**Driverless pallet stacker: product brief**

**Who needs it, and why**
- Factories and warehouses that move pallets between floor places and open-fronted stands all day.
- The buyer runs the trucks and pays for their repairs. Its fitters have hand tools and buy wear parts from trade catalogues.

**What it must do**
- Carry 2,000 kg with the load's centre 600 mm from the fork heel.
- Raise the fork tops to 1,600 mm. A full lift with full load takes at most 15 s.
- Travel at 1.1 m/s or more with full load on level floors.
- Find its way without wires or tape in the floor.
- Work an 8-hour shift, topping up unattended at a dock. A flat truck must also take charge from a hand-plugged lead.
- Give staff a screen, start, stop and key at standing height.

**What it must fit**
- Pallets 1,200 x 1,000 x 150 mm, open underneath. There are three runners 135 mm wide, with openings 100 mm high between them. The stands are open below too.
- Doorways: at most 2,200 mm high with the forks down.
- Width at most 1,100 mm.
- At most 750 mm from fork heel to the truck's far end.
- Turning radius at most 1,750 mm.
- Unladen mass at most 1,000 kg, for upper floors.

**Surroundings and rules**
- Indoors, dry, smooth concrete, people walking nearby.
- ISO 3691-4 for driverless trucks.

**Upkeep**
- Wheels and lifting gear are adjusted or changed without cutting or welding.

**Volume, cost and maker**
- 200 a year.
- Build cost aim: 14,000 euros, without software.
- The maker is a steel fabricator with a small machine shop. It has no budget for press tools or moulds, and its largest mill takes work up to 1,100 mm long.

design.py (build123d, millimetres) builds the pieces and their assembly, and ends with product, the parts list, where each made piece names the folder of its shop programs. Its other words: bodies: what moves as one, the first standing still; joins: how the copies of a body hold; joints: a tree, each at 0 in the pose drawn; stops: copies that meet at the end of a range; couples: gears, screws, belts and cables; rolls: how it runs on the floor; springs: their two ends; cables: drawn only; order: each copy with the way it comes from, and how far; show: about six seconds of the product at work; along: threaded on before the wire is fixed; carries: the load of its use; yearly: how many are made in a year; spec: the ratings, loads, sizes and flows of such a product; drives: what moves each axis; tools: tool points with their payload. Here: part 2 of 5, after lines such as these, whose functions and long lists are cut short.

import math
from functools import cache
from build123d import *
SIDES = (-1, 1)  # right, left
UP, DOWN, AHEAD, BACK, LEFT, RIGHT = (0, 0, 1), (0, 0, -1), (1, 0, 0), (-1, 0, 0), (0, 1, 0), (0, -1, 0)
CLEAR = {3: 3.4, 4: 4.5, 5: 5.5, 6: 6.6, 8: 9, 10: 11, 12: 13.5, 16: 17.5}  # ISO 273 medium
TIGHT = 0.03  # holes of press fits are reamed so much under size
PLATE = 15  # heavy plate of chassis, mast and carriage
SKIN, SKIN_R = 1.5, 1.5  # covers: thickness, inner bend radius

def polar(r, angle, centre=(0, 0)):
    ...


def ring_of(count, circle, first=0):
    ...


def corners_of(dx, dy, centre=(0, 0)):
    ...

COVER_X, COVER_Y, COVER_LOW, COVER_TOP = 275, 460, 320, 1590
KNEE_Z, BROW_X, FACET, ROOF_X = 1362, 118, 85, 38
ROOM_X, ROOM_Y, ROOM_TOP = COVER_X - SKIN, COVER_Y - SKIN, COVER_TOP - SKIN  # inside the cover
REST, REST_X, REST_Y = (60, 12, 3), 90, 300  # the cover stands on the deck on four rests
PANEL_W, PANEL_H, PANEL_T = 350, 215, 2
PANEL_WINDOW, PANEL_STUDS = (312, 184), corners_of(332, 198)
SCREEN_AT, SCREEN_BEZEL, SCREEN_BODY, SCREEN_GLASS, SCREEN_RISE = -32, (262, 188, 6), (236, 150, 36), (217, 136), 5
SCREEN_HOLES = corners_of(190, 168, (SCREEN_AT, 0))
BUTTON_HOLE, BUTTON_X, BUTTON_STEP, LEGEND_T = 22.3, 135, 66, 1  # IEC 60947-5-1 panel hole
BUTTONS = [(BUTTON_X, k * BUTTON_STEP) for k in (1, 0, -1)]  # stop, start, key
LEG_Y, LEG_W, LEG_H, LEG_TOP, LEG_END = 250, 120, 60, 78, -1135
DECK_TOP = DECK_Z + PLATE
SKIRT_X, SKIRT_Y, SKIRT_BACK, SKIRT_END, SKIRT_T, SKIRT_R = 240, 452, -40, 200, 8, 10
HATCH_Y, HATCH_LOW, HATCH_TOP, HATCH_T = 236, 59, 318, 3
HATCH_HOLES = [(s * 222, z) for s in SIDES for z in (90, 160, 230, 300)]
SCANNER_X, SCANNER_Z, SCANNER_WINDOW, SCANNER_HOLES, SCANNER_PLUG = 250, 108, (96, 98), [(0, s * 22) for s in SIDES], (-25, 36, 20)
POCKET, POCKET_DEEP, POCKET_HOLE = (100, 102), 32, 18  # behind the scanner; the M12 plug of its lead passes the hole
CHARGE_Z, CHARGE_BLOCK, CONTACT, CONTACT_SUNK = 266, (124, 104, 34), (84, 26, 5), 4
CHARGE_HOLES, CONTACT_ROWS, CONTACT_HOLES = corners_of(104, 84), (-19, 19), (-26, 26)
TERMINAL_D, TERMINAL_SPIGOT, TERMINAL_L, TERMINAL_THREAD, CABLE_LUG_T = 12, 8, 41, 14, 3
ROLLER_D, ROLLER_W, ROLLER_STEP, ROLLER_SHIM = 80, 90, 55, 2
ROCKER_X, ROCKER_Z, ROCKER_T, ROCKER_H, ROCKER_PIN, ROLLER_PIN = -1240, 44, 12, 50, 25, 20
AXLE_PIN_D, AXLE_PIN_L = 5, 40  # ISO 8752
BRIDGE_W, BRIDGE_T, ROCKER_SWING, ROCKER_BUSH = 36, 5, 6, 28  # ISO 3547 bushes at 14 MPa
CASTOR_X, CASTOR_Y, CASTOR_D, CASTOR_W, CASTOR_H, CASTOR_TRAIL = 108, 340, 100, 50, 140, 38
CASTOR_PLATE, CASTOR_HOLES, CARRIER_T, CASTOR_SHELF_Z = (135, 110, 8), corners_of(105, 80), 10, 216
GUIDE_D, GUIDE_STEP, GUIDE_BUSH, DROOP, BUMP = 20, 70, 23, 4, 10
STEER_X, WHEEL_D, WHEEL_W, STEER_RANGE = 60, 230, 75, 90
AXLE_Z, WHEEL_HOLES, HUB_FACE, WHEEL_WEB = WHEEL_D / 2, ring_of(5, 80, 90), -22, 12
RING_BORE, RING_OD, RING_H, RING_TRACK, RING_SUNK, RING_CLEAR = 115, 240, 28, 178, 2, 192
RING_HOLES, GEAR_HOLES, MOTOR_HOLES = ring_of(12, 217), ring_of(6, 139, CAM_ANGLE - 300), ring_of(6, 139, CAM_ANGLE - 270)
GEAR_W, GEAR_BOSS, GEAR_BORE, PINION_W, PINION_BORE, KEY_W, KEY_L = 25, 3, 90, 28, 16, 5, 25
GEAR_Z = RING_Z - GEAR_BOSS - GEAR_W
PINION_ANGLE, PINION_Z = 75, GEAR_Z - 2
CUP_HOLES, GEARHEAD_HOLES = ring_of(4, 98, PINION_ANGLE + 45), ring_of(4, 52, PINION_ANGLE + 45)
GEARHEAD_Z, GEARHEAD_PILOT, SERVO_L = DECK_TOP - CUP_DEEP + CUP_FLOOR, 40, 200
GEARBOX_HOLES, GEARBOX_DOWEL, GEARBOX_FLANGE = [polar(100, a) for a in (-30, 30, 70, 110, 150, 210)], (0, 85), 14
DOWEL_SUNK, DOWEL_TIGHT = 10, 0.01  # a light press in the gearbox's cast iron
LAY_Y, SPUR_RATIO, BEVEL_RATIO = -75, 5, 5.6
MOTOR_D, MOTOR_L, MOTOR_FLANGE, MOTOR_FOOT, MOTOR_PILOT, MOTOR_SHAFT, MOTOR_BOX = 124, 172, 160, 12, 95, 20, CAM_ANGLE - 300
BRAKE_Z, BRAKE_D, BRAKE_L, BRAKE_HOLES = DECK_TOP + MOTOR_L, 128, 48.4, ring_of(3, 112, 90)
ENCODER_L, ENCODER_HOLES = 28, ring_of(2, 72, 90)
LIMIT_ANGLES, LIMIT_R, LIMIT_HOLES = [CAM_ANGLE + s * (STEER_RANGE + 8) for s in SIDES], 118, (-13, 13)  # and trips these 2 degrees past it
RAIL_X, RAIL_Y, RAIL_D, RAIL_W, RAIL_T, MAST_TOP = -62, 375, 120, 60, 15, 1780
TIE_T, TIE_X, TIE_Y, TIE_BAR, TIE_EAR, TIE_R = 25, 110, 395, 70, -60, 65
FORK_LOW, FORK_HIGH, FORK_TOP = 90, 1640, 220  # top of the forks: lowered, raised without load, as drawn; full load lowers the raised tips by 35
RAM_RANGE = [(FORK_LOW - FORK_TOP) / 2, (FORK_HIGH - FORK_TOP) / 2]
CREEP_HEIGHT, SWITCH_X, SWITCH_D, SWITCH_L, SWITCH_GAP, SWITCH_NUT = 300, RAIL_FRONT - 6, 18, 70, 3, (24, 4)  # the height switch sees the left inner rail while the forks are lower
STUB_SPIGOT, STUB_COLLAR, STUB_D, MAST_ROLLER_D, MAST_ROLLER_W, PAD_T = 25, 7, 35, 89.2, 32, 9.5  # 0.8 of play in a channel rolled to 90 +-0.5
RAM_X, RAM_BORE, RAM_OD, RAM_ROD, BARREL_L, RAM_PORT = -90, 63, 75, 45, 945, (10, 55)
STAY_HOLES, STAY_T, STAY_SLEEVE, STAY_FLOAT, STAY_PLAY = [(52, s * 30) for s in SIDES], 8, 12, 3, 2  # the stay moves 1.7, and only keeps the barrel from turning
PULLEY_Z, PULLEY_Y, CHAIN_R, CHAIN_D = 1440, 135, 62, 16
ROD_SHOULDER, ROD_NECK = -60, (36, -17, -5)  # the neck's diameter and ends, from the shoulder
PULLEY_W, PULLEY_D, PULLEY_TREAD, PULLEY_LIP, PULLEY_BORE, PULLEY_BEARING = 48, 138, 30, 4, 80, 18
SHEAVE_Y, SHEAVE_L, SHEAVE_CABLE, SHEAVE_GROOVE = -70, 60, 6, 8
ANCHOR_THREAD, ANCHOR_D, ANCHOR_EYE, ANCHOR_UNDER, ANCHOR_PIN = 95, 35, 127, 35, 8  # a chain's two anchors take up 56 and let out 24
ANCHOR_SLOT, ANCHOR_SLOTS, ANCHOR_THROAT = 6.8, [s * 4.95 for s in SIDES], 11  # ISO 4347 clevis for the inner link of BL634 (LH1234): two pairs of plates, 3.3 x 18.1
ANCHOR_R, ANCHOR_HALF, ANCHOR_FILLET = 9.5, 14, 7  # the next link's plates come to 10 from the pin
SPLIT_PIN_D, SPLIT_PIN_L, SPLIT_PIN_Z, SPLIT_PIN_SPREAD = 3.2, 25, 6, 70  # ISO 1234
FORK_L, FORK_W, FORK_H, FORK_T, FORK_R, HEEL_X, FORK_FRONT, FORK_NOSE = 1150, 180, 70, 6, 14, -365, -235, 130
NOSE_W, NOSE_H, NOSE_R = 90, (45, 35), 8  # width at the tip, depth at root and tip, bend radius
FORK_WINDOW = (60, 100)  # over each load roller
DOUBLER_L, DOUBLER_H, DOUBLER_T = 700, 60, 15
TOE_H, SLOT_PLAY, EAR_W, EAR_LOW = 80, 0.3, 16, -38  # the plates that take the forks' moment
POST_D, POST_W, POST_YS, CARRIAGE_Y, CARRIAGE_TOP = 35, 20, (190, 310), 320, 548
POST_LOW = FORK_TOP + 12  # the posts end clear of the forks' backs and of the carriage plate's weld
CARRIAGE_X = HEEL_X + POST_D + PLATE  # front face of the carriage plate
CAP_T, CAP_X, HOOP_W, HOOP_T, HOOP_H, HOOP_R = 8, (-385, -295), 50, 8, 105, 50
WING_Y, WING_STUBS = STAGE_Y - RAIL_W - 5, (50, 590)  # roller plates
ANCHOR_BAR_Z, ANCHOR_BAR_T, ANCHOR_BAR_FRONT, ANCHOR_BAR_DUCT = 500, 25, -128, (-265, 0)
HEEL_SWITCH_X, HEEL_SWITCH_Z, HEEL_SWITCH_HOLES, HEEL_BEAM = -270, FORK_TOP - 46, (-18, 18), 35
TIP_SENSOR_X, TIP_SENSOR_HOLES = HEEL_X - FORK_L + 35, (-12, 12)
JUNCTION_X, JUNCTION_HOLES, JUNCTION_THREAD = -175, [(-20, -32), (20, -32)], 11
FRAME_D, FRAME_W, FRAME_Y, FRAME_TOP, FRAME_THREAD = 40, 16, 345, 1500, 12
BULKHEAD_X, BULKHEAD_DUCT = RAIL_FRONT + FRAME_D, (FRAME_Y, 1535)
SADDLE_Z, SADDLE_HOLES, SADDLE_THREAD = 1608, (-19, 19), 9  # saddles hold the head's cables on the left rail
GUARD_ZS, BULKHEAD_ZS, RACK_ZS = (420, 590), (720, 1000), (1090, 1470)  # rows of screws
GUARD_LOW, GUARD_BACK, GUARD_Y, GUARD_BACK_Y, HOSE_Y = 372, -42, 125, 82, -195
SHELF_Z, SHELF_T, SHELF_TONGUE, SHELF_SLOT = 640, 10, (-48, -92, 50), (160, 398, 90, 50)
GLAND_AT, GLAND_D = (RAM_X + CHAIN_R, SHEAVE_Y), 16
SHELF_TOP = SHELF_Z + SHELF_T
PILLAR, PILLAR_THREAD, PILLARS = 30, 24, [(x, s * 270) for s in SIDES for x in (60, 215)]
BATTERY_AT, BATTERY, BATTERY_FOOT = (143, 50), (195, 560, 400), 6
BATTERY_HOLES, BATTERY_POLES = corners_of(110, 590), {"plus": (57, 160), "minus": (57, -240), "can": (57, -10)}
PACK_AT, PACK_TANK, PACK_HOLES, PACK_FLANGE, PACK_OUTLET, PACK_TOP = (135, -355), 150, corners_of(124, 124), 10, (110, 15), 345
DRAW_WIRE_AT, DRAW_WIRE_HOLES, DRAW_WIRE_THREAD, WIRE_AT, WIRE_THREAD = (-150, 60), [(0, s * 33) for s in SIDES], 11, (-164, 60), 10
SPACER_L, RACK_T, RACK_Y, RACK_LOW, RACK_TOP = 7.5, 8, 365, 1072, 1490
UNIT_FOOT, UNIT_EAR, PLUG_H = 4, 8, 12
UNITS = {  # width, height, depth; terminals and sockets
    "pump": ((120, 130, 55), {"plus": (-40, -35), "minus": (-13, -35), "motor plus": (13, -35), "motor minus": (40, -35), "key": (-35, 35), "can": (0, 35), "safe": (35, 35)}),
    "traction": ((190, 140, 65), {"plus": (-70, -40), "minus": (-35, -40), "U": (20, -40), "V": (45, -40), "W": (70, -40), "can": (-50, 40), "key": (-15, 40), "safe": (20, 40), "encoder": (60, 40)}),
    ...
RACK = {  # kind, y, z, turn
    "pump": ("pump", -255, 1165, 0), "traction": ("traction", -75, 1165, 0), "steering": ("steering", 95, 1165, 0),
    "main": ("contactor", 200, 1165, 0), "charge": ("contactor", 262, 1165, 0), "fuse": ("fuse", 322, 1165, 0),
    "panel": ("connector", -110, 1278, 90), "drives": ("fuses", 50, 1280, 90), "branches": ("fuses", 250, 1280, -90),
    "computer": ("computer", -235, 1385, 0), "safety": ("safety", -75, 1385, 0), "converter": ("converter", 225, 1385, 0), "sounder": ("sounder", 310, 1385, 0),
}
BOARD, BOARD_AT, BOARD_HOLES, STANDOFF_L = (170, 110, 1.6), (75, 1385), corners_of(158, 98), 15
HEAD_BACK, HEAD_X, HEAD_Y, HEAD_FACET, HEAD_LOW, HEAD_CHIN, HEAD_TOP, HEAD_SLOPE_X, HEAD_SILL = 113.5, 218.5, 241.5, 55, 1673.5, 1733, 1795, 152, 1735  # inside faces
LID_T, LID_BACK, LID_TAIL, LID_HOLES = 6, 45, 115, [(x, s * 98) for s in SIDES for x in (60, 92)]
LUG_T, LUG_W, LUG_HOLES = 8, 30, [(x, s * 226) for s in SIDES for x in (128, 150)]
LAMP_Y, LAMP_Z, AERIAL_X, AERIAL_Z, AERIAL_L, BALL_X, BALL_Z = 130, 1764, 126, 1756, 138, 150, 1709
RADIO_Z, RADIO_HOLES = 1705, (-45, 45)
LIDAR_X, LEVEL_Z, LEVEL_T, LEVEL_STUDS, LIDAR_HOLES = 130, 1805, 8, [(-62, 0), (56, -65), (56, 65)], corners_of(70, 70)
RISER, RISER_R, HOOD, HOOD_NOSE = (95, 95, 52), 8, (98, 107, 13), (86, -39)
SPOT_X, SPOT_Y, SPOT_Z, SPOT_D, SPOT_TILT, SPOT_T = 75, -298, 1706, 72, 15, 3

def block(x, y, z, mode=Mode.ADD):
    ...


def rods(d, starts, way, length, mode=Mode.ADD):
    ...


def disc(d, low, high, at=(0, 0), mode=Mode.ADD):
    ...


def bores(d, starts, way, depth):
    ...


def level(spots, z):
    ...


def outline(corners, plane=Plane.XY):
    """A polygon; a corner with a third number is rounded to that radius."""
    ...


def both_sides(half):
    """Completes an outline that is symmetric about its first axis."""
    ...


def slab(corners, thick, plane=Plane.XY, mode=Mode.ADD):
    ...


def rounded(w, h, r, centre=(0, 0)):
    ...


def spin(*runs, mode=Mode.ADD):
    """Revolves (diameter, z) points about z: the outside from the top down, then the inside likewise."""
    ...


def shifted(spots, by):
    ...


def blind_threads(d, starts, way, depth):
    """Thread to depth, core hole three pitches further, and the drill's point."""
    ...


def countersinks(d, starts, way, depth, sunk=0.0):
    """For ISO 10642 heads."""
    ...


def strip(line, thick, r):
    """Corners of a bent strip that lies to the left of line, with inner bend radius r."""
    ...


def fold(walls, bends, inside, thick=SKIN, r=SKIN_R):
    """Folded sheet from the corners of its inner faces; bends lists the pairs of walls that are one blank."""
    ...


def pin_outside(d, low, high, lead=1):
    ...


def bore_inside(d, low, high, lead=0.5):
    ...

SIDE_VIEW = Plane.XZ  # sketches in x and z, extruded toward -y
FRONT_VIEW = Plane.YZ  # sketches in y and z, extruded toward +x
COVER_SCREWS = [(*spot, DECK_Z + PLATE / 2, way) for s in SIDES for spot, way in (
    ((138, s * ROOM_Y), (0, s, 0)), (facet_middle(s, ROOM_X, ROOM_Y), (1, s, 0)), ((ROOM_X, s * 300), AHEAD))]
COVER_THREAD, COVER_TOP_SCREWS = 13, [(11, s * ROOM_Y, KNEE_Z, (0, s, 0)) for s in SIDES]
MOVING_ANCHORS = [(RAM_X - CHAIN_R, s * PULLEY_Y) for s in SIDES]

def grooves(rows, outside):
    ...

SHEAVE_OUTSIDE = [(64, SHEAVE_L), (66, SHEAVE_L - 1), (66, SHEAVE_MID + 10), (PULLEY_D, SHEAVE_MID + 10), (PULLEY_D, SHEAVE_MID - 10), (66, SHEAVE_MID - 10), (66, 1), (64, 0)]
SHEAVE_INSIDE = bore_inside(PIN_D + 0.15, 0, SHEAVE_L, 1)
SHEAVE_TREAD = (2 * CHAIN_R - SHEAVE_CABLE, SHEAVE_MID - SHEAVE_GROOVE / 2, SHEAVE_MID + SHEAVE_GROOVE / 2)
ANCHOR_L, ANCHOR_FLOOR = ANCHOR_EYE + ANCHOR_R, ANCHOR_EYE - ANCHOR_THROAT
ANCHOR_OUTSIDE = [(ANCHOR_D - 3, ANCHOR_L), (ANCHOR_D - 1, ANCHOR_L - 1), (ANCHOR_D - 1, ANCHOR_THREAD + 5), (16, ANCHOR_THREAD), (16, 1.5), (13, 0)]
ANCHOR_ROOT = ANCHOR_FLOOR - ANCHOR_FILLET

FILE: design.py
def make_cable_sheave():
    with BuildPart() as sheave:
        spin(SHEAVE_OUTSIDE, SHEAVE_INSIDE)
        grooves([SHEAVE_TREAD], PULLEY_D + 2)
    return sheave.part


def make_chain_anchor():
    """A round-ended comb: its pin works in four shear planes, as the chain's own do. It slides in a clearance hole, held by its flats,
    while the nut under the plate takes up the hanging chain; the thin nut on top locks it, and a split pin keeps the nut on."""
    half = ANCHOR_D / 2
    with BuildPart() as anchor:
        block((-half, half), (-half, half), (0, ANCHOR_ROOT))
        neck = both_sides([(ANCHOR_ROOT - 1, half), (ANCHOR_ROOT, half), (ANCHOR_ROOT, ANCHOR_R, ANCHOR_FILLET), (ANCHOR_EYE, ANCHOR_R)])
        slab([(x, z, *r) for z, x, *r in neck], 2 * ANCHOR_HALF, SIDE_VIEW.offset(-ANCHOR_HALF))
        rods(2 * ANCHOR_R, [(0, -ANCHOR_HALF, ANCHOR_EYE)], LEFT, 2 * ANCHOR_HALF)
        spin(ANCHOR_OUTSIDE, mode=Mode.INTERSECT)
        for y in ANCHOR_SLOTS:
            block((-half, half), (y - ANCHOR_SLOT / 2, y + ANCHOR_SLOT / 2), (ANCHOR_FLOOR, ANCHOR_L), Mode.SUBTRACT)
        bores(ANCHOR_PIN, [(0, -half, ANCHOR_EYE)], LEFT, ANCHOR_D)
        bores(SPLIT_PIN_D, [(-half, 0, SPLIT_PIN_Z)], AHEAD, ANCHOR_D)
    return anchor.part


# Carriage: one weldment

def make_fork():
    """Its origin is the heel, on the top face."""
    half, start = FORK_W / 2, FORK_NOSE - FORK_L
    with BuildPart() as fork:
        slab(strip([(half, -FORK_H), (half, 0), (-half, 0), (-half, -FORK_H)], FORK_T, FORK_R), FORK_FRONT - HEEL_X - start, FRONT_VIEW.offset(start))
        slab([(start, -FORK_H), (start + 90, -FORK_H), (start, -NOSE_H[0])], FORK_W, SIDE_VIEW.offset(-half), Mode.SUBTRACT)  # lead-in
        for s in SIDES:
            slab(rounded(*FORK_WINDOW, 12, (ROCKER_X + s * ROLLER_STEP - HEEL_X, 0)), FORK_T, Plane.XY.offset(-FORK_T), Mode.SUBTRACT)
            bores(5, [(HEEL_SWITCH_X - HEEL_X + x, s * half, HEEL_SWITCH_Z - FORK_TOP) for x in HEEL_SWITCH_HOLES], (0, -s, 0), FORK_T)
    return fork.part


NOSE_X = HEEL_X - FORK_L + FORK_NOSE
NOSE_SPOTS = [(TIP_SENSOR_X - NOSE_X, y, 0) for y in TIP_SENSOR_HOLES]


def make_fork_nose():
    """Its flanks run out to the fork's full width, to guide a pallet that stands aside, and shield the tip sensor."""
    root, tip = FORK_W / 2 - FORK_T, NOSE_W / 2 - FORK_T
    top = [(x, y, -FORK_T) for x, y in both_sides([(0, root), (-FORK_NOSE, tip)])]
    flanks = [[(0, s * root, -FORK_T), (-FORK_NOSE, s * tip, -FORK_T), (-FORK_NOSE, s * tip, -NOSE_H[1]), (0, s * root, -NOSE_H[0])] for s in SIDES]
    with BuildPart() as nose:
        fold([top, *flanks], [(0, 1), (0, 2)], (-FORK_NOSE / 2, 0, -NOSE_H[1]), FORK_T, NOSE_R)
        countersinks(4, NOSE_SPOTS, DOWN, FORK_T)
    return nose.part


def make_fork_doubler():
    """Welded to the fork's web and under its back; the bevel clears the bend. Its origin is the middle of its top."""
    with BuildPart() as doubler:
        block((-DOUBLER_L / 2, DOUBLER_L / 2), (-DOUBLER_T / 2, DOUBLER_T / 2), (-DOUBLER_H, 0))
        chamfer(doubler.edges().group_by(Axis.Z)[-1].sort_by(Axis.Y)[-1], FORK_R)
    return doubler.part


def make_carriage_plate():
    """It straddles the forks, and holds them up by their webs. The toes of its welds on the forks' backs are ground."""
    high, bend = CARRIAGE_TOP - FORK_TOP, FORK_R + FORK_T
    inner, outer = LEG_Y - FORK_W / 2 - SLOT_PLAY, LEG_Y + FORK_W / 2 + SLOT_PLAY
    half = [(5 - FORK_H, inner, 5), (0, inner, bend), (0, outer, bend), (EAR_LOW, outer), (EAR_LOW, outer + EAR_W, 5), (20, outer + EAR_W, 10), (60, CARRIAGE_Y, 10), (high, CARRIAGE_Y)]
    with BuildPart() as plate:
        slab([(y, z, *r) for z, y, *r in both_sides(half)], PLATE, FRONT_VIEW)
        slab(rounded(300, 200, 40, (0, 135)), PLATE, FRONT_VIEW, Mode.SUBTRACT)
    return plate.part


def make_toe_plate():  # closes the forks' front ends, and is halved into the roller plates
    side, arch = LEG_Y + FORK_W / 2, FORK_W / 2 - FORK_T - DOUBLER_T
    left, right = WING_Y + SLOT_PLAY, WING_Y - PLATE - SLOT_PLAY
    half = [(-FORK_H, LEG_Y - arch), (-FORK_T, LEG_Y - arch, 6), (-FORK_T, LEG_Y + arch, 6), (-FORK_H, LEG_Y + arch), (-FORK_H, side), (TOE_H / 2, side, 10), (TOE_H, side - TOE_H / 2, 10),
            (TOE_H, left), (TOE_H / 2, left), (TOE_H / 2, right), (TOE_H, right)]
    with BuildPart() as plate:
        slab([(y, z, *r) for z, y, *r in both_sides(half)], PLATE, FRONT_VIEW)
    return plate.part


def make_heel_post():
    with BuildPart() as post:
        block((0, POST_D), (-POST_W / 2, POST_W / 2), (0, CARRIAGE_TOP - POST_LOW))
    return post.part


def make_carriage_cap():
    with BuildPart() as cap:
        slab(rounded(CAP_X[1] - CAP_X[0], 2 * CARRIAGE_Y + 20, 4), CAP_T)
    return cap.part


def make_backrest_hoop():
    with BuildPart() as hoop:
        slab(strip([(CARRIAGE_Y, 0), (CARRIAGE_Y, HOOP_H), (-CARRIAGE_Y, HOOP_H), (-CARRIAGE_Y, 0)], HOOP_T, HOOP_R), HOOP_W, FRONT_VIEW)
    return hoop.part


def make_roller_plate():
    back, toe, top = CARRIAGE_X - RAIL_X, FORK_FRONT - RAIL_X, WING_STUBS[1] + 42
    with BuildPart() as plate:
        slab([(back, 0), (40, 0, 20), (40, top, 35), (-45, top, 35), (CAP_X[1] + 10 - RAIL_X, CARRIAGE_TOP - FORK_TOP), (back, CARRIAGE_TOP - FORK_TOP)], PLATE, SIDE_VIEW)
        slab(rounded(130, 150, 40, (-115, 165)), PLATE, SIDE_VIEW, Mode.SUBTRACT)
        block((toe - SLOT_PLAY, toe + PLATE + SLOT_PLAY), (-PLATE, 0), (0, TOE_H / 2), Mode.SUBTRACT)
        bores(STUB_SPIGOT, [(0, 0, z) for z in WING_STUBS], RIGHT, PLATE)
    return plate.part


JUNCTION_SPOTS = shifted(JUNCTION_HOLES, (JUNCTION_X, SHEAVE_Y))


def make_anchor_bar():
    with BuildPart() as bar:
        slab(both_sides([(CARRIAGE_X, WING_Y - PLATE), (ANCHOR_BAR_FRONT, WING_Y - PLATE), (ANCHOR_BAR_FRONT, 52, 4), (ANCHOR_BAR_FRONT - 14, 38, 8)]), ANCHOR_BAR_T)
        bores(CLEAR[16], level(MOVING_ANCHORS, 0), UP, ANCHOR_BAR_T)
        slab(rounded(50, 220, 20, ANCHOR_BAR_DUCT), ANCHOR_BAR_T, mode=Mode.SUBTRACT)
        blind_threads(5, level(JUNCTION_SPOTS, ANCHOR_BAR_T), DOWN, JUNCTION_THREAD)
        blind_threads(4, level([WIRE_AT], 0), UP, WIRE_THREAD)
    return bar.part


# Cabinet

def frame_holes(rows):
    return [(s * FRAME_Y, z) for s in SIDES for z in rows]


def make_motor_guard():
    """Its flanks slant, to leave room at the chain anchors' pins."""
    edge = ROOM_Y - 2
    line = [(BULKHEAD_X, edge), (BULKHEAD_X, GUARD_Y), (GUARD_BACK, GUARD_BACK_Y), (GUARD_BACK, -GUARD_BACK_Y), (BULKHEAD_X, -GUARD_Y), (BULKHEAD_X, -edge)]
    with BuildPart() as guard:
        slab(strip(line, SKIN, SKIN_R), SHELF_Z - 4 - GUARD_LOW)
        bores(CLEAR[6], [(BULKHEAD_X, y, z - GUARD_LOW) for y, z in frame_holes(GUARD_ZS)], AHEAD, SKIN)
        bores(35, [(BULKHEAD_X, HOSE_Y, DECK_TOP + RAM_PORT[1] - GUARD_LOW)], AHEAD, SKIN)
        for z in range(110, 231, 30):  # cooling slots
            slab(rounded(130, 8, 3.5, (0, z)), SKIN, FRONT_VIEW.offset(GUARD_BACK), Mode.SUBTRACT)
    return guard.part


BULKHEAD_LOW = SHELF_TOP + 2


def make_bulkhead():
    face, eave, top = BULKHEAD_X + SKIN, ROOM_TOP - FACET - 4 - BULKHEAD_LOW, ROOM_TOP - 2 - BULKHEAD_LOW
    with BuildPart() as wall:
        slab(strip([(0, -ROOM_Y), (face, -ROOM_Y), (face, ROOM_Y), (0, ROOM_Y)], SKIN, SKIN_R), eave)
        slab([(6 - ROOM_Y, eave), (ROOM_Y - 6, eave), (ROOM_Y - FACET - 6, top), (FACET + 6 - ROOM_Y, top)], SKIN, FRONT_VIEW.offset(BULKHEAD_X))
        bores(CLEAR[6], [(BULKHEAD_X, y, z - BULKHEAD_LOW) for y, z in frame_holes(BULKHEAD_ZS + RACK_ZS)], AHEAD, SKIN)
        bores(35, [(BULKHEAD_X, BULKHEAD_DUCT[0], BULKHEAD_DUCT[1] - BULKHEAD_LOW)], AHEAD, SKIN)
        for x, y, z, way in COVER_TOP_SCREWS:
            bores(6.4, [(x, y, z - BULKHEAD_LOW)], -Vector(way), SKIN)  # clinch nuts
        with BuildSketch(FRONT_VIEW.offset(BULKHEAD_X)):  # cooling slots
            with Locations((0, top - 55)):
                with GridLocations(140, 20, 4, 3):
                    SlotOverall(110, 7)
        extrude(amount=SKIN, mode=Mode.SUBTRACT)
    return wall.part


SHELF_THREADS = {10: shifted(BATTERY_HOLES, BATTERY_AT), 8: shifted(PACK_HOLES, PACK_AT) + shifted(STAY_HOLES, (RAM_X, 0))}


def make_battery_shelf():
    front, side, back, (tip, right, left) = ROOM_X - 8, ROOM_Y - 8, BULKHEAD_X + 3, SHELF_TONGUE
    with BuildPart() as shelf:
        slab([(tip, right, 5), (back, right, 5), (back, -385, 5), (58, -385, 5), (58, -side, 5), (front - FACET + 5, -side, 10), (front, FACET - 5 - side, 10),
              (front, side - FACET + 5, 10), (front - FACET + 5, side, 10), (back, side, 5), (back, left, 5), (tip, left, 5)], SHELF_T)
        disc(PACK_TANK + 4, 0, SHELF_T, PACK_AT, Mode.SUBTRACT)
        slab(rounded(70, 34, 14, (PACK_AT[0] + PACK_OUTLET[0] + 18, PACK_AT[1] + PACK_OUTLET[1])), SHELF_T, mode=Mode.SUBTRACT)  # the hose is laid in from the front
        slab(rounded(*SHELF_SLOT[2:], 10, SHELF_SLOT[:2]), SHELF_T, mode=Mode.SUBTRACT)
        countersinks(10, level(PILLARS, SHELF_T), DOWN, SHELF_T)
        disc(GLAND_D, 0, SHELF_T, GLAND_AT, Mode.SUBTRACT)  # M16 x 1.5
        for d, spots in SHELF_THREADS.items():
            bores(d, level(spots, 0), UP, SHELF_T)
    return shelf.part


def unit_holes(kind):
    w, h, _ = UNITS[kind][0]
    return corners_of(w - 20, h + 2 * UNIT_EAR) if w > 100 else [(0, s * (h / 2 + UNIT_EAR)) for s in SIDES]


RACK_HOLES = [spot for kind, y, z, turn in RACK.values() for spot in shifted([hole[::-1] if turn else hole for hole in unit_holes(kind)], (y, z))]
RACK_DRILLING = {7.5: frame_holes(RACK_ZS), 5: RACK_HOLES, 4.2: shifted(BOARD_HOLES, BOARD_AT)}


def make_electrical_plate():
    with BuildPart() as plate:
        slab(rounded(2 * RACK_Y, RACK_TOP - RACK_LOW, 8, (0, (RACK_TOP - RACK_LOW) / 2)), RACK_T)
        for d, spots in RACK_DRILLING.items():
            bores(d, level(shifted(spots, (0, -RACK_LOW)), 0), UP, RACK_T)
    return plate.part


SPACER_OUTSIDE, SPACER_INSIDE = pin_outside(18, 0, SPACER_L, 0.5), [(CLEAR[6], SPACER_L), (CLEAR[6], 0)]


def make_spacer():
    with BuildPart() as spacer:
        spin(SPACER_OUTSIDE, SPACER_INSIDE)
    return spacer.part


def make_interface_board():
    with BuildPart() as board:
        block((-BOARD[0] / 2, BOARD[0] / 2), (-BOARD[1] / 2, BOARD[1] / 2), (0, BOARD[2]))
        bores(3.2, level(BOARD_HOLES, 0), UP, BOARD[2])
    return board.part


# Cover: three panels, TIG welded along the facets and ground flush

COVER_EDGE = [(ROOM_X, COVER_LOW), (ROOM_X, KNEE_Z), (BROW_X - SKIN, ROOM_TOP), (0, ROOM_TOP)]
SLOPE_PLANE = Plane(origin=((ROOM_X + BROW_X - SKIN) / 2, 0, (KNEE_Z + ROOM_TOP) / 2), x_dir=LEFT, z_dir=(ROOM_TOP - KNEE_Z, 0, ROOM_X - BROW_X + SKIN))
PANEL_PLANE = SLOPE_PLANE.offset(SKIN)


def across(a, b, y):
    return [(a[0], -y, a[1]), (a[0], y, a[1]), (b[0], y, b[1]), (b[0], -y, b[1])]


def cover_holes(side):
    for x, y, z, way in COVER_SCREWS + COVER_TOP_SCREWS:
        if (way == AHEAD) == (side == 0) and y * side >= 0:
            bores(CLEAR[6], [(x, y, z)], way, SKIN)  # wide for M5: the cover is a weldment


def make_cover_front():
    edge = COVER_EDGE[:3] + [(ROOF_X, ROOM_TOP)]
    with BuildPart() as cover:
        fold([across(a, b, ROOM_Y - FACET) for a, b in zip(edge, edge[1:])], [(0, 1), (1, 2)], (0, 0, 1000))
        slab(rounded(*PANEL_WINDOW, 6), SKIN, SLOPE_PLANE, Mode.SUBTRACT)
        bores(CLEAR[4], [SLOPE_PLANE.from_local_coords(spot) for spot in PANEL_STUDS], SLOPE_PLANE.z_dir, SKIN)
        cover_holes(0)
    return cover.part


def cover_side(side):
    lean = math.atan2(ROOM_X - BROW_X + SKIN, ROOM_TOP - KNEE_Z)
    inset = [(ROOM_X - FACET, COVER_LOW), (ROOM_X - FACET, KNEE_Z - FACET * math.tan(lean / 2)),
             (BROW_X - SKIN - FACET * math.tan(math.pi / 4 - lean / 2), ROOM_TOP - FACET), (0, ROOM_TOP - FACET)]
    flank = [(x, side * ROOM_Y, z) for x, z in inset + [(0, COVER_LOW)]]
    seam = [(x, side * (ROOM_Y - FACET), z) for x, z in COVER_EDGE]
    facets = [[Vector(p) for p in (flank[k], flank[k + 1], seam[k + 1], seam[k])] for k in range(3)]
    gap = (facets[1][1] - facets[1][0]).normalized() * 0.2  # root gap of the welds
    facets[1] = [p + gap * s for p, s in zip(facets[1], (1, -1, -1, 1))]
    fold([flank] + facets, [(0, 1), (0, 2), (0, 3)], (0, 0, 1000))
    cover_holes(side)


def make_right_cover():
    with BuildPart() as cover:
        cover_side(-1)
    return cover.part


def make_left_cover():
    with BuildPart() as cover:
        cover_side(1)
    return cover.part


def make_cover_rest():  # holds the cover at the height of its screw holes
    with BuildPart() as rest:
        block((-REST[0] / 2, REST[0] / 2), (-REST[1], 0), (0, REST[2]))
    return rest.part


def make_screen_panel():
    with BuildPart() as panel:
        slab(rounded(PANEL_W, PANEL_H, 5), PANEL_T)
        slab(rounded(SCREEN_BODY[0] + 2, SCREEN_BODY[1] + 2, 2, (SCREEN_AT, 0)), PANEL_T, mode=Mode.SUBTRACT)
        for d, spots in ((BUTTON_HOLE, BUTTONS), (CLEAR[4], SCREEN_HOLES), (4, PANEL_STUDS)):
            bores(d, level(spots, 0), UP, PANEL_T)
    return panel.part


def make_legend_ring():
    with BuildPart() as ring:
        disc(50, 0, LEGEND_T)
        disc(BUTTON_HOLE, 0, LEGEND_T, mode=Mode.SUBTRACT)
    return ring.part


# Service hatch

WINDOW_Z = SCANNER_Z - HATCH_T + SCANNER_WINDOW[1] / 2
POCKET_OUTLET = (POCKET[0] / 2, SCANNER_Z + SCANNER_PLUG[2] - WINDOW_Z, SCANNER_X + SCANNER_PLUG[0] - SKIRT_X)


def make_service_hatch():
    with BuildPart() as hatch:
        slab(rounded(2 * HATCH_Y, HATCH_TOP - HATCH_LOW, 4, (0, (HATCH_TOP + HATCH_LOW) / 2)), HATCH_T)
        slab(rounded(*SCANNER_WINDOW, 3, (0, WINDOW_Z)), HATCH_T, mode=Mode.SUBTRACT)
        slab(rounded(80, 62, 8, (0, CHARGE_Z)), HATCH_T, mode=Mode.SUBTRACT)  # clear of the live nuts
        bores(CLEAR[6], level(HATCH_HOLES + shifted(CHARGE_HOLES, (0, CHARGE_Z)), 0), UP, HATCH_T)
    return hatch.part


def make_scanner_shelf():
    with BuildPart() as shelf:
        slab(rounded(62, 76, 5), HATCH_T)
        bores(CLEAR[4], level(SCANNER_HOLES, 0), UP, HATCH_T)
    return shelf.part


def make_scanner_pocket():  # shuts the window off from the drive
    floor, rise, walls = [Vector(x, y, -POCKET_DEEP) for x, y, _ in rounded(*POCKET, 0)], Vector(UP) * POCKET_DEEP, []
    for a, b in zip(floor, floor[1:] + floor[:1]):
        gap = (b - a).normalized()  # the corners stay open
        walls.append([a + gap, b - gap, b - gap + rise, a + gap + rise])
    with BuildPart() as pocket:
        fold([floor] + walls, [(0, k + 1) for k in range(4)], (0, 0, -1))
        bores(POCKET_HOLE, [POCKET_OUTLET], AHEAD, SKIN)
    return pocket.part


CONTACT_SPOTS, CHARGE_THREAD, CHARGE_R, CONTACT_R = [(x, y) for y in CONTACT_ROWS for x in CONTACT_HOLES], 15, 6, 6
CONTACT_SEAT = (CONTACT[0] + 0.6, CONTACT[1] + 0.6)


def make_charging_block():
    w, h, deep = CHARGE_BLOCK
    with BuildPart() as body:
        slab(rounded(w, h, CHARGE_R), deep)
        for y in CONTACT_ROWS:
            slab(rounded(*CONTACT_SEAT, CONTACT_R, (0, y)), CONTACT_SUNK, Plane.XY.offset(deep - CONTACT_SUNK), Mode.SUBTRACT)
        bores(CLEAR[5], level(CONTACT_SPOTS, 0), UP, deep)
        bores(TERMINAL_D + 0.5, [(0, y, 0) for y in CONTACT_ROWS], UP, deep)
        blind_threads(6, level(CHARGE_HOLES, 0), UP, CHARGE_THREAD)
    return body.part


def make_charging_contact():
    with BuildPart() as contact:
        slab(rounded(*CONTACT[:2], CONTACT_R), CONTACT[2])
        countersinks(5, [(x, 0, CONTACT[2]) for x in CONTACT_HOLES], DOWN, CONTACT[2])
        disc(TERMINAL_SPIGOT, 0, CONTACT[2], mode=Mode.SUBTRACT)
    return contact.part


TERMINAL_END, TERMINAL_TOP = -TERMINAL_L - TERMINAL_THREAD, CONTACT[2] - 0.5
TERMINAL_OUTSIDE = [(TERMINAL_SPIGOT - 1, TERMINAL_TOP), (TERMINAL_SPIGOT - 0.1, TERMINAL_TOP - 0.5), (TERMINAL_SPIGOT - 0.1, 0), (TERMINAL_D, 0), (TERMINAL_D, -TERMINAL_L),
                    (8, -TERMINAL_L), (8, TERMINAL_END + 1), (6, TERMINAL_END)]


def make_terminal_stud():  # silver-soldered into its contact; the lug is clamped on its shoulder, not on the plastic
    with BuildPart() as stud:
        spin(TERMINAL_OUTSIDE)
    return stud.part


# Head: three panels and two lugs, TIG welded

HEAD_CORNER = HEAD_X - HEAD_FACET
HEAD_KINK = HEAD_LOW + (HEAD_CORNER - HEAD_SLOPE_X) * (HEAD_CHIN - HEAD_LOW) / (HEAD_X - HEAD_SLOPE_X)

HEAD_MIDDLE = (150, 0, 1740)


def make_head_shell():
    chin = [(HEAD_X, HEAD_Y - HEAD_FACET, HEAD_CHIN), (HEAD_CORNER, HEAD_Y, HEAD_KINK), (HEAD_SLOPE_X, HEAD_Y, HEAD_LOW)]
    with BuildPart() as shell:
        fold([across((HEAD_X, HEAD_TOP), (HEAD_X, HEAD_CHIN), HEAD_Y - HEAD_FACET), chin + [(x, -y, z) for x, y, z in reversed(chin)],
              across((HEAD_SLOPE_X, HEAD_LOW), (HEAD_BACK, HEAD_LOW), HEAD_Y), across((HEAD_BACK, HEAD_LOW), (HEAD_BACK, HEAD_SILL), HEAD_Y)], [(0, 1), (1, 2), (2, 3)], HEAD_MIDDLE)
        bores(BUTTON_HOLE, [(HEAD_X, s * LAMP_Y, LAMP_Z) for s in SIDES], AHEAD, SKIN)
        bores(CLEAR[4], [(HEAD_BACK, y, RADIO_Z) for y in RADIO_HOLES], BACK, SKIN)
    return shell.part


def head_cheek(side):
    y, nose = side * HEAD_Y, side * (HEAD_Y - HEAD_FACET)
    fold([[(HEAD_BACK, y, HEAD_TOP), (HEAD_BACK, y, HEAD_LOW), (HEAD_SLOPE_X, y, HEAD_LOW), (HEAD_CORNER, y, HEAD_KINK), (HEAD_CORNER, y, HEAD_TOP)],
          [(HEAD_CORNER, y, HEAD_TOP), (HEAD_CORNER, y, HEAD_KINK), (HEAD_X, nose, HEAD_CHIN), (HEAD_X, nose, HEAD_TOP)]], [(0, 1)], HEAD_MIDDLE)
    bores(CLEAR[6], [(AERIAL_X, y, AERIAL_Z)], (0, side, 0), SKIN)


def make_right_head_cheek():
    with BuildPart() as cheek:
        head_cheek(-1)
    return cheek.part


def make_left_head_cheek():
    with BuildPart() as cheek:
        head_cheek(1)
        bores(CLEAR[6], [(BALL_X, HEAD_Y, BALL_Z)], LEFT, SKIN)
    return cheek.part


LUG_X = (LUG_HOLES[0][0] + LUG_HOLES[1][0]) / 2
LUG_SPOTS = shifted(LUG_HOLES[2:], (-LUG_X, LUG_W / 2 - HEAD_Y))


def make_head_lug():
    with BuildPart() as lug:
        slab(rounded(44, LUG_W, 2), LUG_T)
        bores(5, level(LUG_SPOTS, 0), UP, LUG_T)
    return lug.part


def make_head_lid():
    gap = 1
    with BuildPart() as lid:
        slab(both_sides([(LID_BACK, LID_TAIL, 6), (HEAD_BACK, LID_TAIL, 4), (HEAD_BACK, HEAD_Y - gap, 2), (HEAD_CORNER - gap / 2, HEAD_Y - gap, 4),
                         (HEAD_X - gap, HEAD_Y - HEAD_FACET - gap / 2, 4)]), LID_T)
        for d, spots in ((CLEAR[8], LID_HOLES), (CLEAR[5], LUG_HOLES), (6, shifted(LEVEL_STUDS, (LIDAR_X, 0)))):
            bores(d, level(spots, 0), UP, LID_T)
    return lid.part


def make_levelling_plate():
    with BuildPart() as plate:
        slab(both_sides([(-74, 16, 8), (-50, 56, 10), (46, 78, 20), (70, 78, 8), (96, 48, 12)]), LEVEL_T)
        bores(CLEAR[6], level(LEVEL_STUDS, 0), UP, LEVEL_T)
        bores(CLEAR[5], level(LIDAR_HOLES, 0), UP, LEVEL_T)
    return plate.part


def make_lidar_riser():
    with BuildPart() as riser:
        slab(rounded(*RISER[:2], RISER_R), RISER[2])
        bores(CLEAR[5], level(LIDAR_HOLES, 0), UP, RISER[2])
    return riser.part


def make_lidar_hood():
    x, y = HOOD[0] / 2, HOOD[1] / 2
    rims = [[(-x, s * y, 0), (x, s * y, 0), (x, s * y, -HOOD[2]), (-x, s * y, -HOOD[2])] for s in SIDES]
    with BuildPart() as hood:
        fold([across((-x, 0), (x, 0), y), across((x, 0), HOOD_NOSE, y), *rims], [(0, 1), (0, 2), (0, 3)], (0, 0, -20))
        bores(CLEAR[5], level(LIDAR_HOLES, 0), UP, SKIN)
    return hood.part


SPOT_DROP = MAST_TOP - TIE_T - SPOT_Z


def make_spot_bracket():
    half = SPOT_D / 2 + 2 + SPOT_T
    with BuildPart() as bracket:
        slab(strip([(half, -SPOT_DROP - 12), (half, 0), (-half, 0), (-half, -SPOT_DROP - 12)], SPOT_T, SPOT_T), 26, FRONT_VIEW.offset(-13))
        bores(CLEAR[8], [(0, 0, 0)], DOWN, SPOT_T)
        bores(CLEAR[6], [(0, -half, -SPOT_DROP)], LEFT, 2 * half)
    return bracket.part


# Standard parts

CAP_HEAD, BUTTON_HEAD = {3: 5.5, 4: 7, 5: 8.5, 6: 10, 8: 13, 10: 16, 12: 18}, {3: 5.7, 4: 7.6, 5: 9.5, 6: 10.5, 8: 14}
NUT_SIZE = {4: (7, 3.2), 5: (8, 4.7), 6: (10, 5.2), 8: (13, 6.8), 16: (24, 14.8)}  # across flats, height
ANCHOR_LOCK_NUT = (24, 8)  # ISO 4035


def hexagon(across_flats, low, high, mode=Mode.ADD):
    slab(ring_of(6, across_flats / math.cos(math.radians(30))), high - low, Plane.XY.offset(low), mode)


def sleeve(outside, inside, low, high, mode=Mode.ADD):
    spin([(outside, high), (outside, low)], [(inside, high), (inside, low)], mode=mode)


def shank(d, length):
    return [(d, 0.1 * d - length), (0.8 * d, -length)]


@cache
def make_cap_screw(d, length):  # ISO 4762
    with BuildPart() as screw:
        spin([(CAP_HEAD[d] - 0.2 * d, d), (CAP_HEAD[d], 0.9 * d), (CAP_HEAD[d], 0), (d, 0)] + shank(d, length))
        hexagon(0.8 * d, 0.45 * d, d, Mode.SUBTRACT)
    return screw.part


@cache
def make_button_screw(d, length):  # ISO 7380
    r, top = BUTTON_HEAD[d] / 2, 0.55 * d
    with BuildPart() as screw:
        revolve(outline([(0, top), (0.7 * r, top, 0.6 * r), (r, 0.2 * top), (r, 0), (d / 2, 0), *[(a / 2, z) for a, z in shank(d, length)], (0, -length)], Plane.XZ), axis=Axis.Z)
        hexagon(0.62 * d, 0.4 * top, top, Mode.SUBTRACT)
    return screw.part


@cache
def make_countersunk_screw(d, length):  # ISO 10642
    with BuildPart() as screw:
        spin([(2.24 * d, 0), (d, -0.62 * d)] + shank(d, length))
        hexagon(0.62 * d, -0.44 * d, 0, Mode.SUBTRACT)
    return screw.part


@cache
def make_set_screw(d, length):  # ISO 4026
    with BuildPart() as screw:
        spin([(d, 0)] + shank(d, length))
        hexagon(0.5 * d, -0.6 * d, 0, Mode.SUBTRACT)
    return screw.part


@cache
def make_stud(d, length):
    with BuildPart() as stud:
        spin([(0.8 * d, length), (d, length - 0.1 * d), (d, 0)])
    return stud.part


@cache
def make_threaded_rod(d, length):
    with BuildPart() as rod:
        spin([(d, 0)] + shank(d, length))
    return rod.part


@cache
def make_dowel(d, length):  # ISO 2338
    with BuildPart() as dowel:
        spin(pin_outside(d, 0, length, 0.1 * d))
    return dowel.part


@cache
def make_nut(d, size=None):  # ISO 4032, or a thin nut of this size
    flats, high = size or NUT_SIZE[d]
    with BuildPart() as nut:
        hexagon(flats, 0, high)
        spin(pin_outside(1.2 * flats - 0.1, 0, high, 0.1 * flats), [(d, high), (d, 0)], mode=Mode.INTERSECT)
    return nut.part


@cache
def make_ring(inside, outside, thick):  # washer, shim, bush or stand-off
    with BuildPart() as ring:
        sleeve(outside, inside, 0, thick)
    return ring.part


def make_guide_bush():
    with BuildPart() as bush:
        spin(pin_outside(GUIDE_BUSH, 0, PLATE, 0.6), bore_inside(GUIDE_D, 0, PLATE, 0.3))
    return bush.part


def make_rocker_bush():
    with BuildPart() as bush:
        spin(pin_outside(ROCKER_BUSH, 0, ROCKER_T, 0.6), bore_inside(ROCKER_PIN, 0, ROCKER_T, 0.3))
    return bush.part


NIPPLE_L = 6


def make_grease_nipple():  # DIN 3405 A
    with BuildPart() as nipple:
        hexagon(7, 0, 3.5)
        spin([(6, 0)] + shank(6, NIPPLE_L))
        spin([(6, 3.5), (2, 1.5)], mode=Mode.SUBTRACT)  # funnel; a ball shuts it
        disc(2.5, -NIPPLE_L, 0, mode=Mode.SUBTRACT)
    return nipple.part


def make_split_pin():
    """ISO 1234, its legs spread beyond the anchor's shank."""
    d, bend = SPLIT_PIN_D - 0.4, 17
    with BuildPart() as pin:
        disc(d, -bend - 0.5, 1.5)
        for s, leg in zip(SIDES, (SPLIT_PIN_L - bend, SPLIT_PIN_L + SPLIT_PIN_D - bend)):
            rods(2, [(0, 0, -bend)], (0, *polar(1, s * SPLIT_PIN_SPREAD - 90)), leg)
        rods(2 * d, [(0, -d / 2.5, 3.6)], LEFT, d / 1.25)
        bores(d, [(0, -d, 3.6)], LEFT, 2 * d)
    return pin.part


def make_spring_pin():  # ISO 8752, as driven in
    with BuildPart() as pin:
        spin(pin_outside(AXLE_PIN_D, -AXLE_PIN_L, 0, 0.5), [(AXLE_PIN_D - 2, 0), (AXLE_PIN_D - 2, -AXLE_PIN_L)])
        block((-0.3, 0.3), (-AXLE_PIN_D, 0), (-AXLE_PIN_L, 0), Mode.SUBTRACT)
    return pin.part


def make_clinch_nut():
    with BuildPart() as nut:
        spin([(8.7, 2), (8.7, 0), (6.4, 0), (6.4, -0.9)], [(5, 2), (5, -0.9)])
    return nut.part


@cache
def make_circlip(groove, width, thick):  # DIN 471 on a shaft; DIN 472 in a bore has a negative width
    mid = groove / 2 + 0.6 * width
    with BuildPart() as clip:
        sleeve(max(groove, groove + 2 * width), min(groove, groove + 2 * width), 0, thick)
        rods(1.1 * abs(width), [(s * 1.3 * abs(width), -math.sqrt(mid**2 - (1.3 * width) ** 2), 0) for s in SIDES], UP, thick)
        bores(0.55 * abs(width), [(s * 1.3 * abs(width), -math.sqrt(mid**2 - (1.3 * width) ** 2), 0) for s in SIDES], UP, thick)
        block((-0.6 * abs(width), 0.6 * abs(width)), (-groove, 0), (0, thick), Mode.SUBTRACT)
    return clip.part


def key_shape(width, length, start, middle, height, mode=Mode.ADD):
    """DIN 6885 A, along z, standing out toward +x from start."""
    with BuildSketch(FRONT_VIEW.offset(start)) as key:
        with Locations((0, middle)):
            SlotOverall(length, width, rotation=90)
    extrude(key.sketch, amount=height, dir=AHEAD, mode=mode)


def make_pinion_key():
    with BuildPart() as key:
        key_shape(KEY_W, KEY_L, 0, 0, KEY_W)
    return key.part


@cache
def make_grommet(hole, bore):
    with BuildPart() as grommet:
        spin([(hole + 4, SKIN + 2), (hole + 6, SKIN), (hole, SKIN), (hole, 0), (hole + 6, 0), (hole + 4, -2)], [(bore, SKIN + 2), (bore, -2)])
    return grommet.part


def make_cable_saddle():
    half = [(0, 25), (0, 11), (19.5, 11)]
    with BuildPart() as saddle:
        slab(strip(both_sides(half), SKIN, 1), 14, Plane.XY.offset(-7))
        bores(CLEAR[4], [(0, y, 0) for y in SADDLE_HOLES], AHEAD, SKIN)
    return saddle.part


def make_cable_gland():
    with BuildPart() as gland:
        spin([(12, 23), (18, 17), (18, 14), (GLAND_D, 14), (GLAND_D, -7)])
        hexagon(19, 0, 5.5)
        hexagon(19, 6.5, 14.5)
        disc(SHEAVE_CABLE, -7, 23, mode=Mode.SUBTRACT)
    return gland.part


CABLE_LUG_END = (38, 0, -CABLE_LUG_T - 3)


def make_cable_lug():
    with BuildPart() as lug:
        slab([(-9, -8.5, 8), (20, -8.5), (20, 8.5), (-9, 8.5, 8)], CABLE_LUG_T, Plane.XY.offset(-CABLE_LUG_T))
        rods(11, [CABLE_LUG_END], BACK, 22)
        bores(8.2, [CABLE_LUG_END], BACK, 17)
        disc(8.4, -CABLE_LUG_T, 0, mode=Mode.SUBTRACT)
    return lug.part


ANCHOR_PIN_GROOVE = (7.6, ANCHOR_HALF + 0.3, ANCHOR_HALF + 1.2)  # DIN 471 8 x 0.8


def make_anchor_pin():
    d = ANCHOR_PIN - 0.06
    with BuildPart() as pin:
        spin([(d - 1, ANCHOR_HALF + 4), (d, ANCHOR_HALF + 3.5), (d, -ANCHOR_HALF), (12, -ANCHOR_HALF), (12, -ANCHOR_HALF - 3)])
        grooves([ANCHOR_PIN_GROOVE], ANCHOR_PIN + 2)
    return pin.part


def track(d, width, rise):
    """A raceway; the rolling row is drawn as a ridge on the inner ring."""
    return [(d, width), (d, width / 2 + rise), (d + 2 * rise, width / 2), (d, width / 2 - rise), (d, 0)]


@cache
def make_inner_ring(bore, race, width, rise):
    with BuildPart() as ring:
        spin(track(race, width, rise), bore_inside(bore, 0, width, 0.3))
    return ring.part


@cache
def make_outer_ring(race, outside, width, rise, edge=0.3):
    with BuildPart() as ring:
        spin(pin_outside(outside, 0, width, edge), track(race + 0.2, width, rise))
    return ring.part


# Running gear, bought

ROLLER_BEARING = 14


@cache
def make_load_roller():
    half, bore, floor = ROLLER_W / 2, 47 - TIGHT / 2, ROLLER_W / 2 - ROLLER_BEARING
    with BuildPart() as roller:
        spin(pin_outside(ROLLER_D, -half, half, 3), [(bore, half), (bore, floor), (40, floor), (40, -floor), (bore, -floor), (bore, -half)])
    return roller.part


CASTOR_AXLE = (-CASTOR_TRAIL, 0, CASTOR_D / 2 - CASTOR_H)


def make_castor_plate():
    under = -CASTOR_PLATE[2]
    with BuildPart() as plate:
        slab(rounded(*CASTOR_PLATE[:2], 8), CASTOR_PLATE[2], Plane.XY.offset(under))
        spin([(84, under), (78, -16), (20, -16), (20, -29.2), (32, -29.2), (28, -35)])  # thrust bearing and king pin
        bores(CLEAR[10], level(CASTOR_HOLES, 0), DOWN, CASTOR_PLATE[2])
    return plate.part


def make_castor_fork():
    (x, _, z), half = CASTOR_AXLE, CASTOR_W / 2 + 6.5
    with BuildPart() as fork:
        slab(strip([(half, z - 20), (half, -24), (-half, -24), (-half, z - 20)], 5, 4), 110, FRONT_VIEW.offset(-65))
        slab([(-44, -24), (x - 20, z - 17, 14), (x + 12, z - 17, 12), (42, -38), (42, -24)], 2 * half, SIDE_VIEW.offset(-half), Mode.INTERSECT)
        spin([(80, -16.2), (84, -24)])
        disc(20.2, -30, 0, mode=Mode.SUBTRACT)
        rods(15, [(x, -half, z)], LEFT, 2 * half)
        for s in SIDES:
            rods(22, [(x, s * half, z)], (0, s, 0), 7)
    return fork.part


def make_castor_wheel():
    half = CASTOR_W / 2
    with BuildPart() as wheel:
        revolve(outline(both_sides([(7.6, half + 1.3), (21, half + 1.3), (23, 8), (34, 8), (36, half), (CASTOR_D / 2, half, 4)]), Plane.XZ), axis=Axis.Z)
    return wheel.part


# Drive unit, bought. Gearbox and motor have their origin on the floor under the steering axis

SPUR_Z, SPUR_W, GEARBOX_FOOT, COUPLING_Z = 244, 18, GEAR_Z - GEARBOX_FLANGE, (275, 300)
SPUR_D = -2 * LAY_Y / (1 + SPUR_RATIO)  # pitch circle of the motor's pinion
BEVEL_R, BEVEL_W, MESH_GAP = 63, 18, 0.3


def make_slewing_outer_ring():
    with BuildPart() as ring:
        spin(pin_outside(RING_OD, 0, RING_H, 1.4), track(RING_TRACK + 0.5, RING_H, 8))
        bores(CLEAR[8], level(RING_HOLES, 0), UP, RING_H)
        bores(14, level(RING_HOLES, 0), UP, 8.6)
    return ring.part


def make_slewing_inner_ring():
    with BuildPart() as ring:
        spin(track(RING_TRACK + 0.1, RING_H, 8), bore_inside(RING_BORE, 0, RING_H, 1.4))
        bores(8, level(GEAR_HOLES + MOTOR_HOLES, 0), UP, RING_H)
    return ring.part


def make_gearbox_housing():
    under = SPUR_Z - 8
    with BuildPart() as housing:
        disc(224, GEARBOX_FOOT, GEAR_Z)
        spin(pin_outside(GEAR_BORE - 0.04, GEAR_Z - 2, GEAR_Z + 12))
        disc(136, under, GEAR_Z, (0, LAY_Y))
        disc(56, under, GEAR_Z)
        slab([(-50, AXLE_Z + 50), (50, AXLE_Z + 50), (42, under), (-42, under)], 62, SIDE_VIEW.offset(44))
        rods(150, [(0, -44, AXLE_Z)], RIGHT, 56)
        rods(80, [(0, -44, AXLE_Z)], RIGHT, 68)
        disc(SPUR_D * SPUR_RATIO + 3, SPUR_Z - 1, SPUR_Z + SPUR_W + 1, (0, LAY_Y), Mode.SUBTRACT)
        disc(SPUR_D + 8, SPUR_Z - 1, SPUR_Z + SPUR_W + 0.2, mode=Mode.SUBTRACT)
        disc(28.1, SPUR_Z, COUPLING_Z[1], mode=Mode.SUBTRACT)
        disc(25.1, AXLE_Z, SPUR_Z, (0, LAY_Y), Mode.SUBTRACT)
        bores(2 * BEVEL_R + 10, [(0, -52, AXLE_Z)], RIGHT, 38)
        bores(40.1, [(0, -44, AXLE_Z)], RIGHT, 62)
        bores(CLEAR[10], level(GEARBOX_HOLES, GEARBOX_FOOT), UP, GEARBOX_FLANGE)
        bores(8 - DOWEL_TIGHT, level([GEARBOX_DOWEL], GEAR_Z), DOWN, DOWEL_SUNK)
    return housing.part


def make_gearbox_input():
    with BuildPart() as pinion:
        spin([(28, COUPLING_Z[1]), (28, SPUR_Z + SPUR_W + 2), (SPUR_D, SPUR_Z + SPUR_W + 2), (SPUR_D, SPUR_Z)])
        disc(MOTOR_SHAFT, *COUPLING_Z, mode=Mode.SUBTRACT)
        block((0, 12.8), (-3, 3), COUPLING_Z, Mode.SUBTRACT)
    return pinion.part


def make_gearbox_lay_shaft():
    wheel, tip = SPUR_D * SPUR_RATIO - MESH_GAP, BEVEL_R - BEVEL_W
    with BuildPart() as shaft:
        spin([(wheel, SPUR_Z + SPUR_W), (wheel, SPUR_Z), (25, SPUR_Z), (25, AXLE_Z + BEVEL_R + 2), (2 * BEVEL_R / BEVEL_RATIO, AXLE_Z + BEVEL_R), (2 * tip / BEVEL_RATIO, AXLE_Z + tip)])
    return shaft.part


def make_gearbox_output():
    """Its z is the axle."""
    tip = BEVEL_R - BEVEL_W
    with BuildPart() as shaft:
        spin([(48, HUB_FACE + 14), (49.96, HUB_FACE + 13), (49.96, HUB_FACE), (110, HUB_FACE), (110, -43), (40, -43), (40, -53), (2 * BEVEL_R, -53),
              (2 * BEVEL_R, LAY_Y + BEVEL_R / BEVEL_RATIO + MESH_GAP), (2 * tip, LAY_Y + tip / BEVEL_RATIO + MESH_GAP), (2 * tip - 6, -62), (40, -62), (40, -105)])
        bores(10, level(WHEEL_HOLES, HUB_FACE), DOWN, 21)
    return shaft.part


def make_drive_wheel_centre():
    half, web = WHEEL_W / 2, HUB_FACE + WHEEL_WEB
    with BuildPart() as centre:
        spin([(190, half), (190, -half)], [(176, half), (168, web), (50, web), (50, HUB_FACE), (168, HUB_FACE), (172, -half)])
        bores(CLEAR[10], level(WHEEL_HOLES, HUB_FACE), UP, WHEEL_WEB)
    return centre.part


def make_drive_tyre():
    with BuildPart() as tyre:
        revolve(outline(both_sides([(95, WHEEL_W / 2), (WHEEL_D / 2, WHEEL_W / 2, 8)]), Plane.XZ), axis=Axis.Z)
    return tyre.part


MOTOR_PLUGS = [(*polar(18 * k, MOTOR_BOX + 90, polar(82, MOTOR_BOX)), BRAKE_Z - 14) for k in (-1, 0, 1)]  # a gland for each phase
ENCODER_Z = BRAKE_Z + BRAKE_L


def make_traction_stator():
    foot = DECK_TOP + MOTOR_FOOT
    with BuildPart() as stator:
        spin([(MOTOR_D, BRAKE_Z), (MOTOR_D, foot), (MOTOR_FLANGE, foot), (MOTOR_FLANGE, DECK_TOP), (MOTOR_PILOT - 0.04, DECK_TOP), (MOTOR_PILOT - 0.04, DECK_TOP - 4), (MOTOR_PILOT - 2, DECK_TOP - 5)],
             [(MOTOR_SHAFT + 0.1, BRAKE_Z), (MOTOR_SHAFT + 0.1, BRAKE_Z - 24), (71, BRAKE_Z - 24), (71, foot + 12), (MOTOR_SHAFT + 0.1, foot + 12), (MOTOR_SHAFT + 0.1, DECK_TOP - 5)])
        grooves([(MOTOR_D - 8, z, z + 6) for z in range(foot + 16, BRAKE_Z - 80, 12)], MOTOR_D + 2)  # cooling ribs
        with Locations(Location((0, 0, 0), MOTOR_BOX)):
            block((52, 95), (-28, 28), (BRAKE_Z - 74, BRAKE_Z - 24))  # terminal box
        rods(17, MOTOR_PLUGS, DOWN, 10)
        bores(CLEAR[8], level(MOTOR_HOLES, DECK_TOP), UP, MOTOR_FOOT)
        bores(6, level(BRAKE_HOLES, BRAKE_Z), DOWN, 16)
    return stator.part


def make_traction_rotor():
    with BuildPart() as rotor:
        disc(MOTOR_SHAFT, COUPLING_Z[0] + 1, ENCODER_Z)
        disc(70, DECK_TOP + MOTOR_FOOT + 13, BRAKE_Z - 25)
        disc(12, ENCODER_Z, ENCODER_Z + ENCODER_L - 8)
        block((5, 7), (-6, 6), (ENCODER_Z, ENCODER_Z + ENCODER_L), Mode.SUBTRACT)
        for middle in (sum(COUPLING_Z) / 2, BRAKE_Z + 11):
            key_shape(6, 18, 6.5, middle, 6)
    return rotor.part


BRAKE_LEAD_ANGLE, BRAKE_LEAD_OUT, BRAKE_LEAD_Z = 25, 22, 28  # the lead leaves forward, beside the phases, and turns clear of the guard
BRAKE_LEAD = [(*polar(BRAKE_D / 2 + out, BRAKE_LEAD_ANGLE), BRAKE_LEAD_Z) for out in (0, BRAKE_LEAD_OUT)]


def make_brake_body():
    with BuildPart() as body:
        spin(pin_outside(BRAKE_D, 9.2, BRAKE_L), [(35, BRAKE_L), (35, 9.2)])
        grooves([(BRAKE_D - 6, 15.5, 16.5)], BRAKE_D + 2)  # armature plate
        rods(10, level(BRAKE_HOLES, 0), UP, 10)
        bores(6.4, level(BRAKE_HOLES, 0), UP, BRAKE_L)
        bores(4, level(ENCODER_HOLES, BRAKE_L), DOWN, 10)
    return body.part


def make_brake_disc():
    with BuildPart() as rotor:
        spin([(34, 20), (34, 9), (100, 9), (100, 0.1)], [(MOTOR_SHAFT, 20), (MOTOR_SHAFT, 0.1)])
        block((0, 12.8), (-3, 3), (0, 20), Mode.SUBTRACT)
    return rotor.part


ENCODER_PLUGS = [(36, s * 9, ENCODER_L / 2) for s in SIDES]  # to the traction controller, to the safety controller


def make_encoder_case():
    with BuildPart() as case:
        spin([(54, ENCODER_L), (58, ENCODER_L - 2), (58, 2), (84, 2), (84, 0)])
        rods(12, ENCODER_PLUGS, BACK, 13)
        disc(22.2, 0, ENCODER_L - 4, mode=Mode.SUBTRACT)
        bores(CLEAR[4], level(ENCODER_HOLES, 0), UP, 2)
    return case.part


def make_encoder_hub():
    with BuildPart() as hub:
        sleeve(22, 12, 0.5, ENCODER_L - 5)
        block((5, 7), (-6, 6), (0.5, ENCODER_L - 5))  # drives on the shaft's flat
    return hub.part


SERVO_PLUGS = [(x, 0, SERVO_L) for x in (0, 22, -22)]  # encoder, power, safe angle
KEY_FLOOR, KEY_Z = PINION_BORE / 2 - 3, PINION_Z + PINION_W / 2


def make_steering_servo():
    with BuildPart() as case:
        spin([(64, 84), (64, 0), (GEARHEAD_PILOT - 0.04, 0), (GEARHEAD_PILOT - 0.04, -3.5)])
        slab(rounded(60, 60, 8), SERVO_L - 96, Plane.XY.offset(84))
        rods(14, SERVO_PLUGS, DOWN, PLUG_H)
        disc(25.1, -4, 30, mode=Mode.SUBTRACT)
        bores(5, level(GEARHEAD_HOLES, 0), UP, 12)
    return case.part


def make_steering_output():
    shoulder, end = PINION_Z + PINION_W - GEARHEAD_Z, PINION_Z + 0.5 - GEARHEAD_Z
    with BuildPart() as shaft:
        spin([(25, 29.8), (25, shoulder), (PINION_BORE, shoulder), (PINION_BORE, end + 0.5), (PINION_BORE - 1, end)])
        key_shape(KEY_W, KEY_L, KEY_FLOOR, KEY_Z - GEARHEAD_Z, KEY_W, Mode.SUBTRACT)
        disc(5, end, end + 14, mode=Mode.SUBTRACT)
    return shaft.part


LIMIT_H, LIMIT_L, LIMIT_SEAT = 10, 38, 6


def make_limit_sensor():
    with BuildPart() as sensor:
        slab(rounded(LIMIT_L, 14, 2), LIMIT_H)
        bores(CLEAR[4], [(x, 0, 0) for x in LIMIT_HOLES], UP, LIMIT_H)
        bores(8, [(x, 0, LIMIT_SEAT) for x in LIMIT_HOLES], UP, LIMIT_H)
    return sensor.part


SWITCH_THREAD, SWITCH_PLUG = SWITCH_L - 14, (26, 0, SWITCH_L + 7)


def make_height_switch():
    """Its face is at z = 0; it is drawn with its angled plug."""
    with BuildPart() as switch:
        spin([(14, SWITCH_L + 14), (14, SWITCH_L), (16.5, SWITCH_L), (16.5, SWITCH_THREAD), (SWITCH_D, SWITCH_THREAD), (SWITCH_D, 0.5), (SWITCH_D - 1, 0)])
        rods(11, [SWITCH_PLUG], BACK, SWITCH_PLUG[0])
    return switch.part


# Hydraulics, bought

RAM_FLOOR, PISTON_L, RAM_STROKE, RAM_NIPPLE = 80, 40, RAM_RANGE[1] - RAM_RANGE[0], 52
ROD_L = PULLEY_Z + ROD_SHOULDER + RAM_RANGE[0] - DECK_TOP - RAM_FLOOR
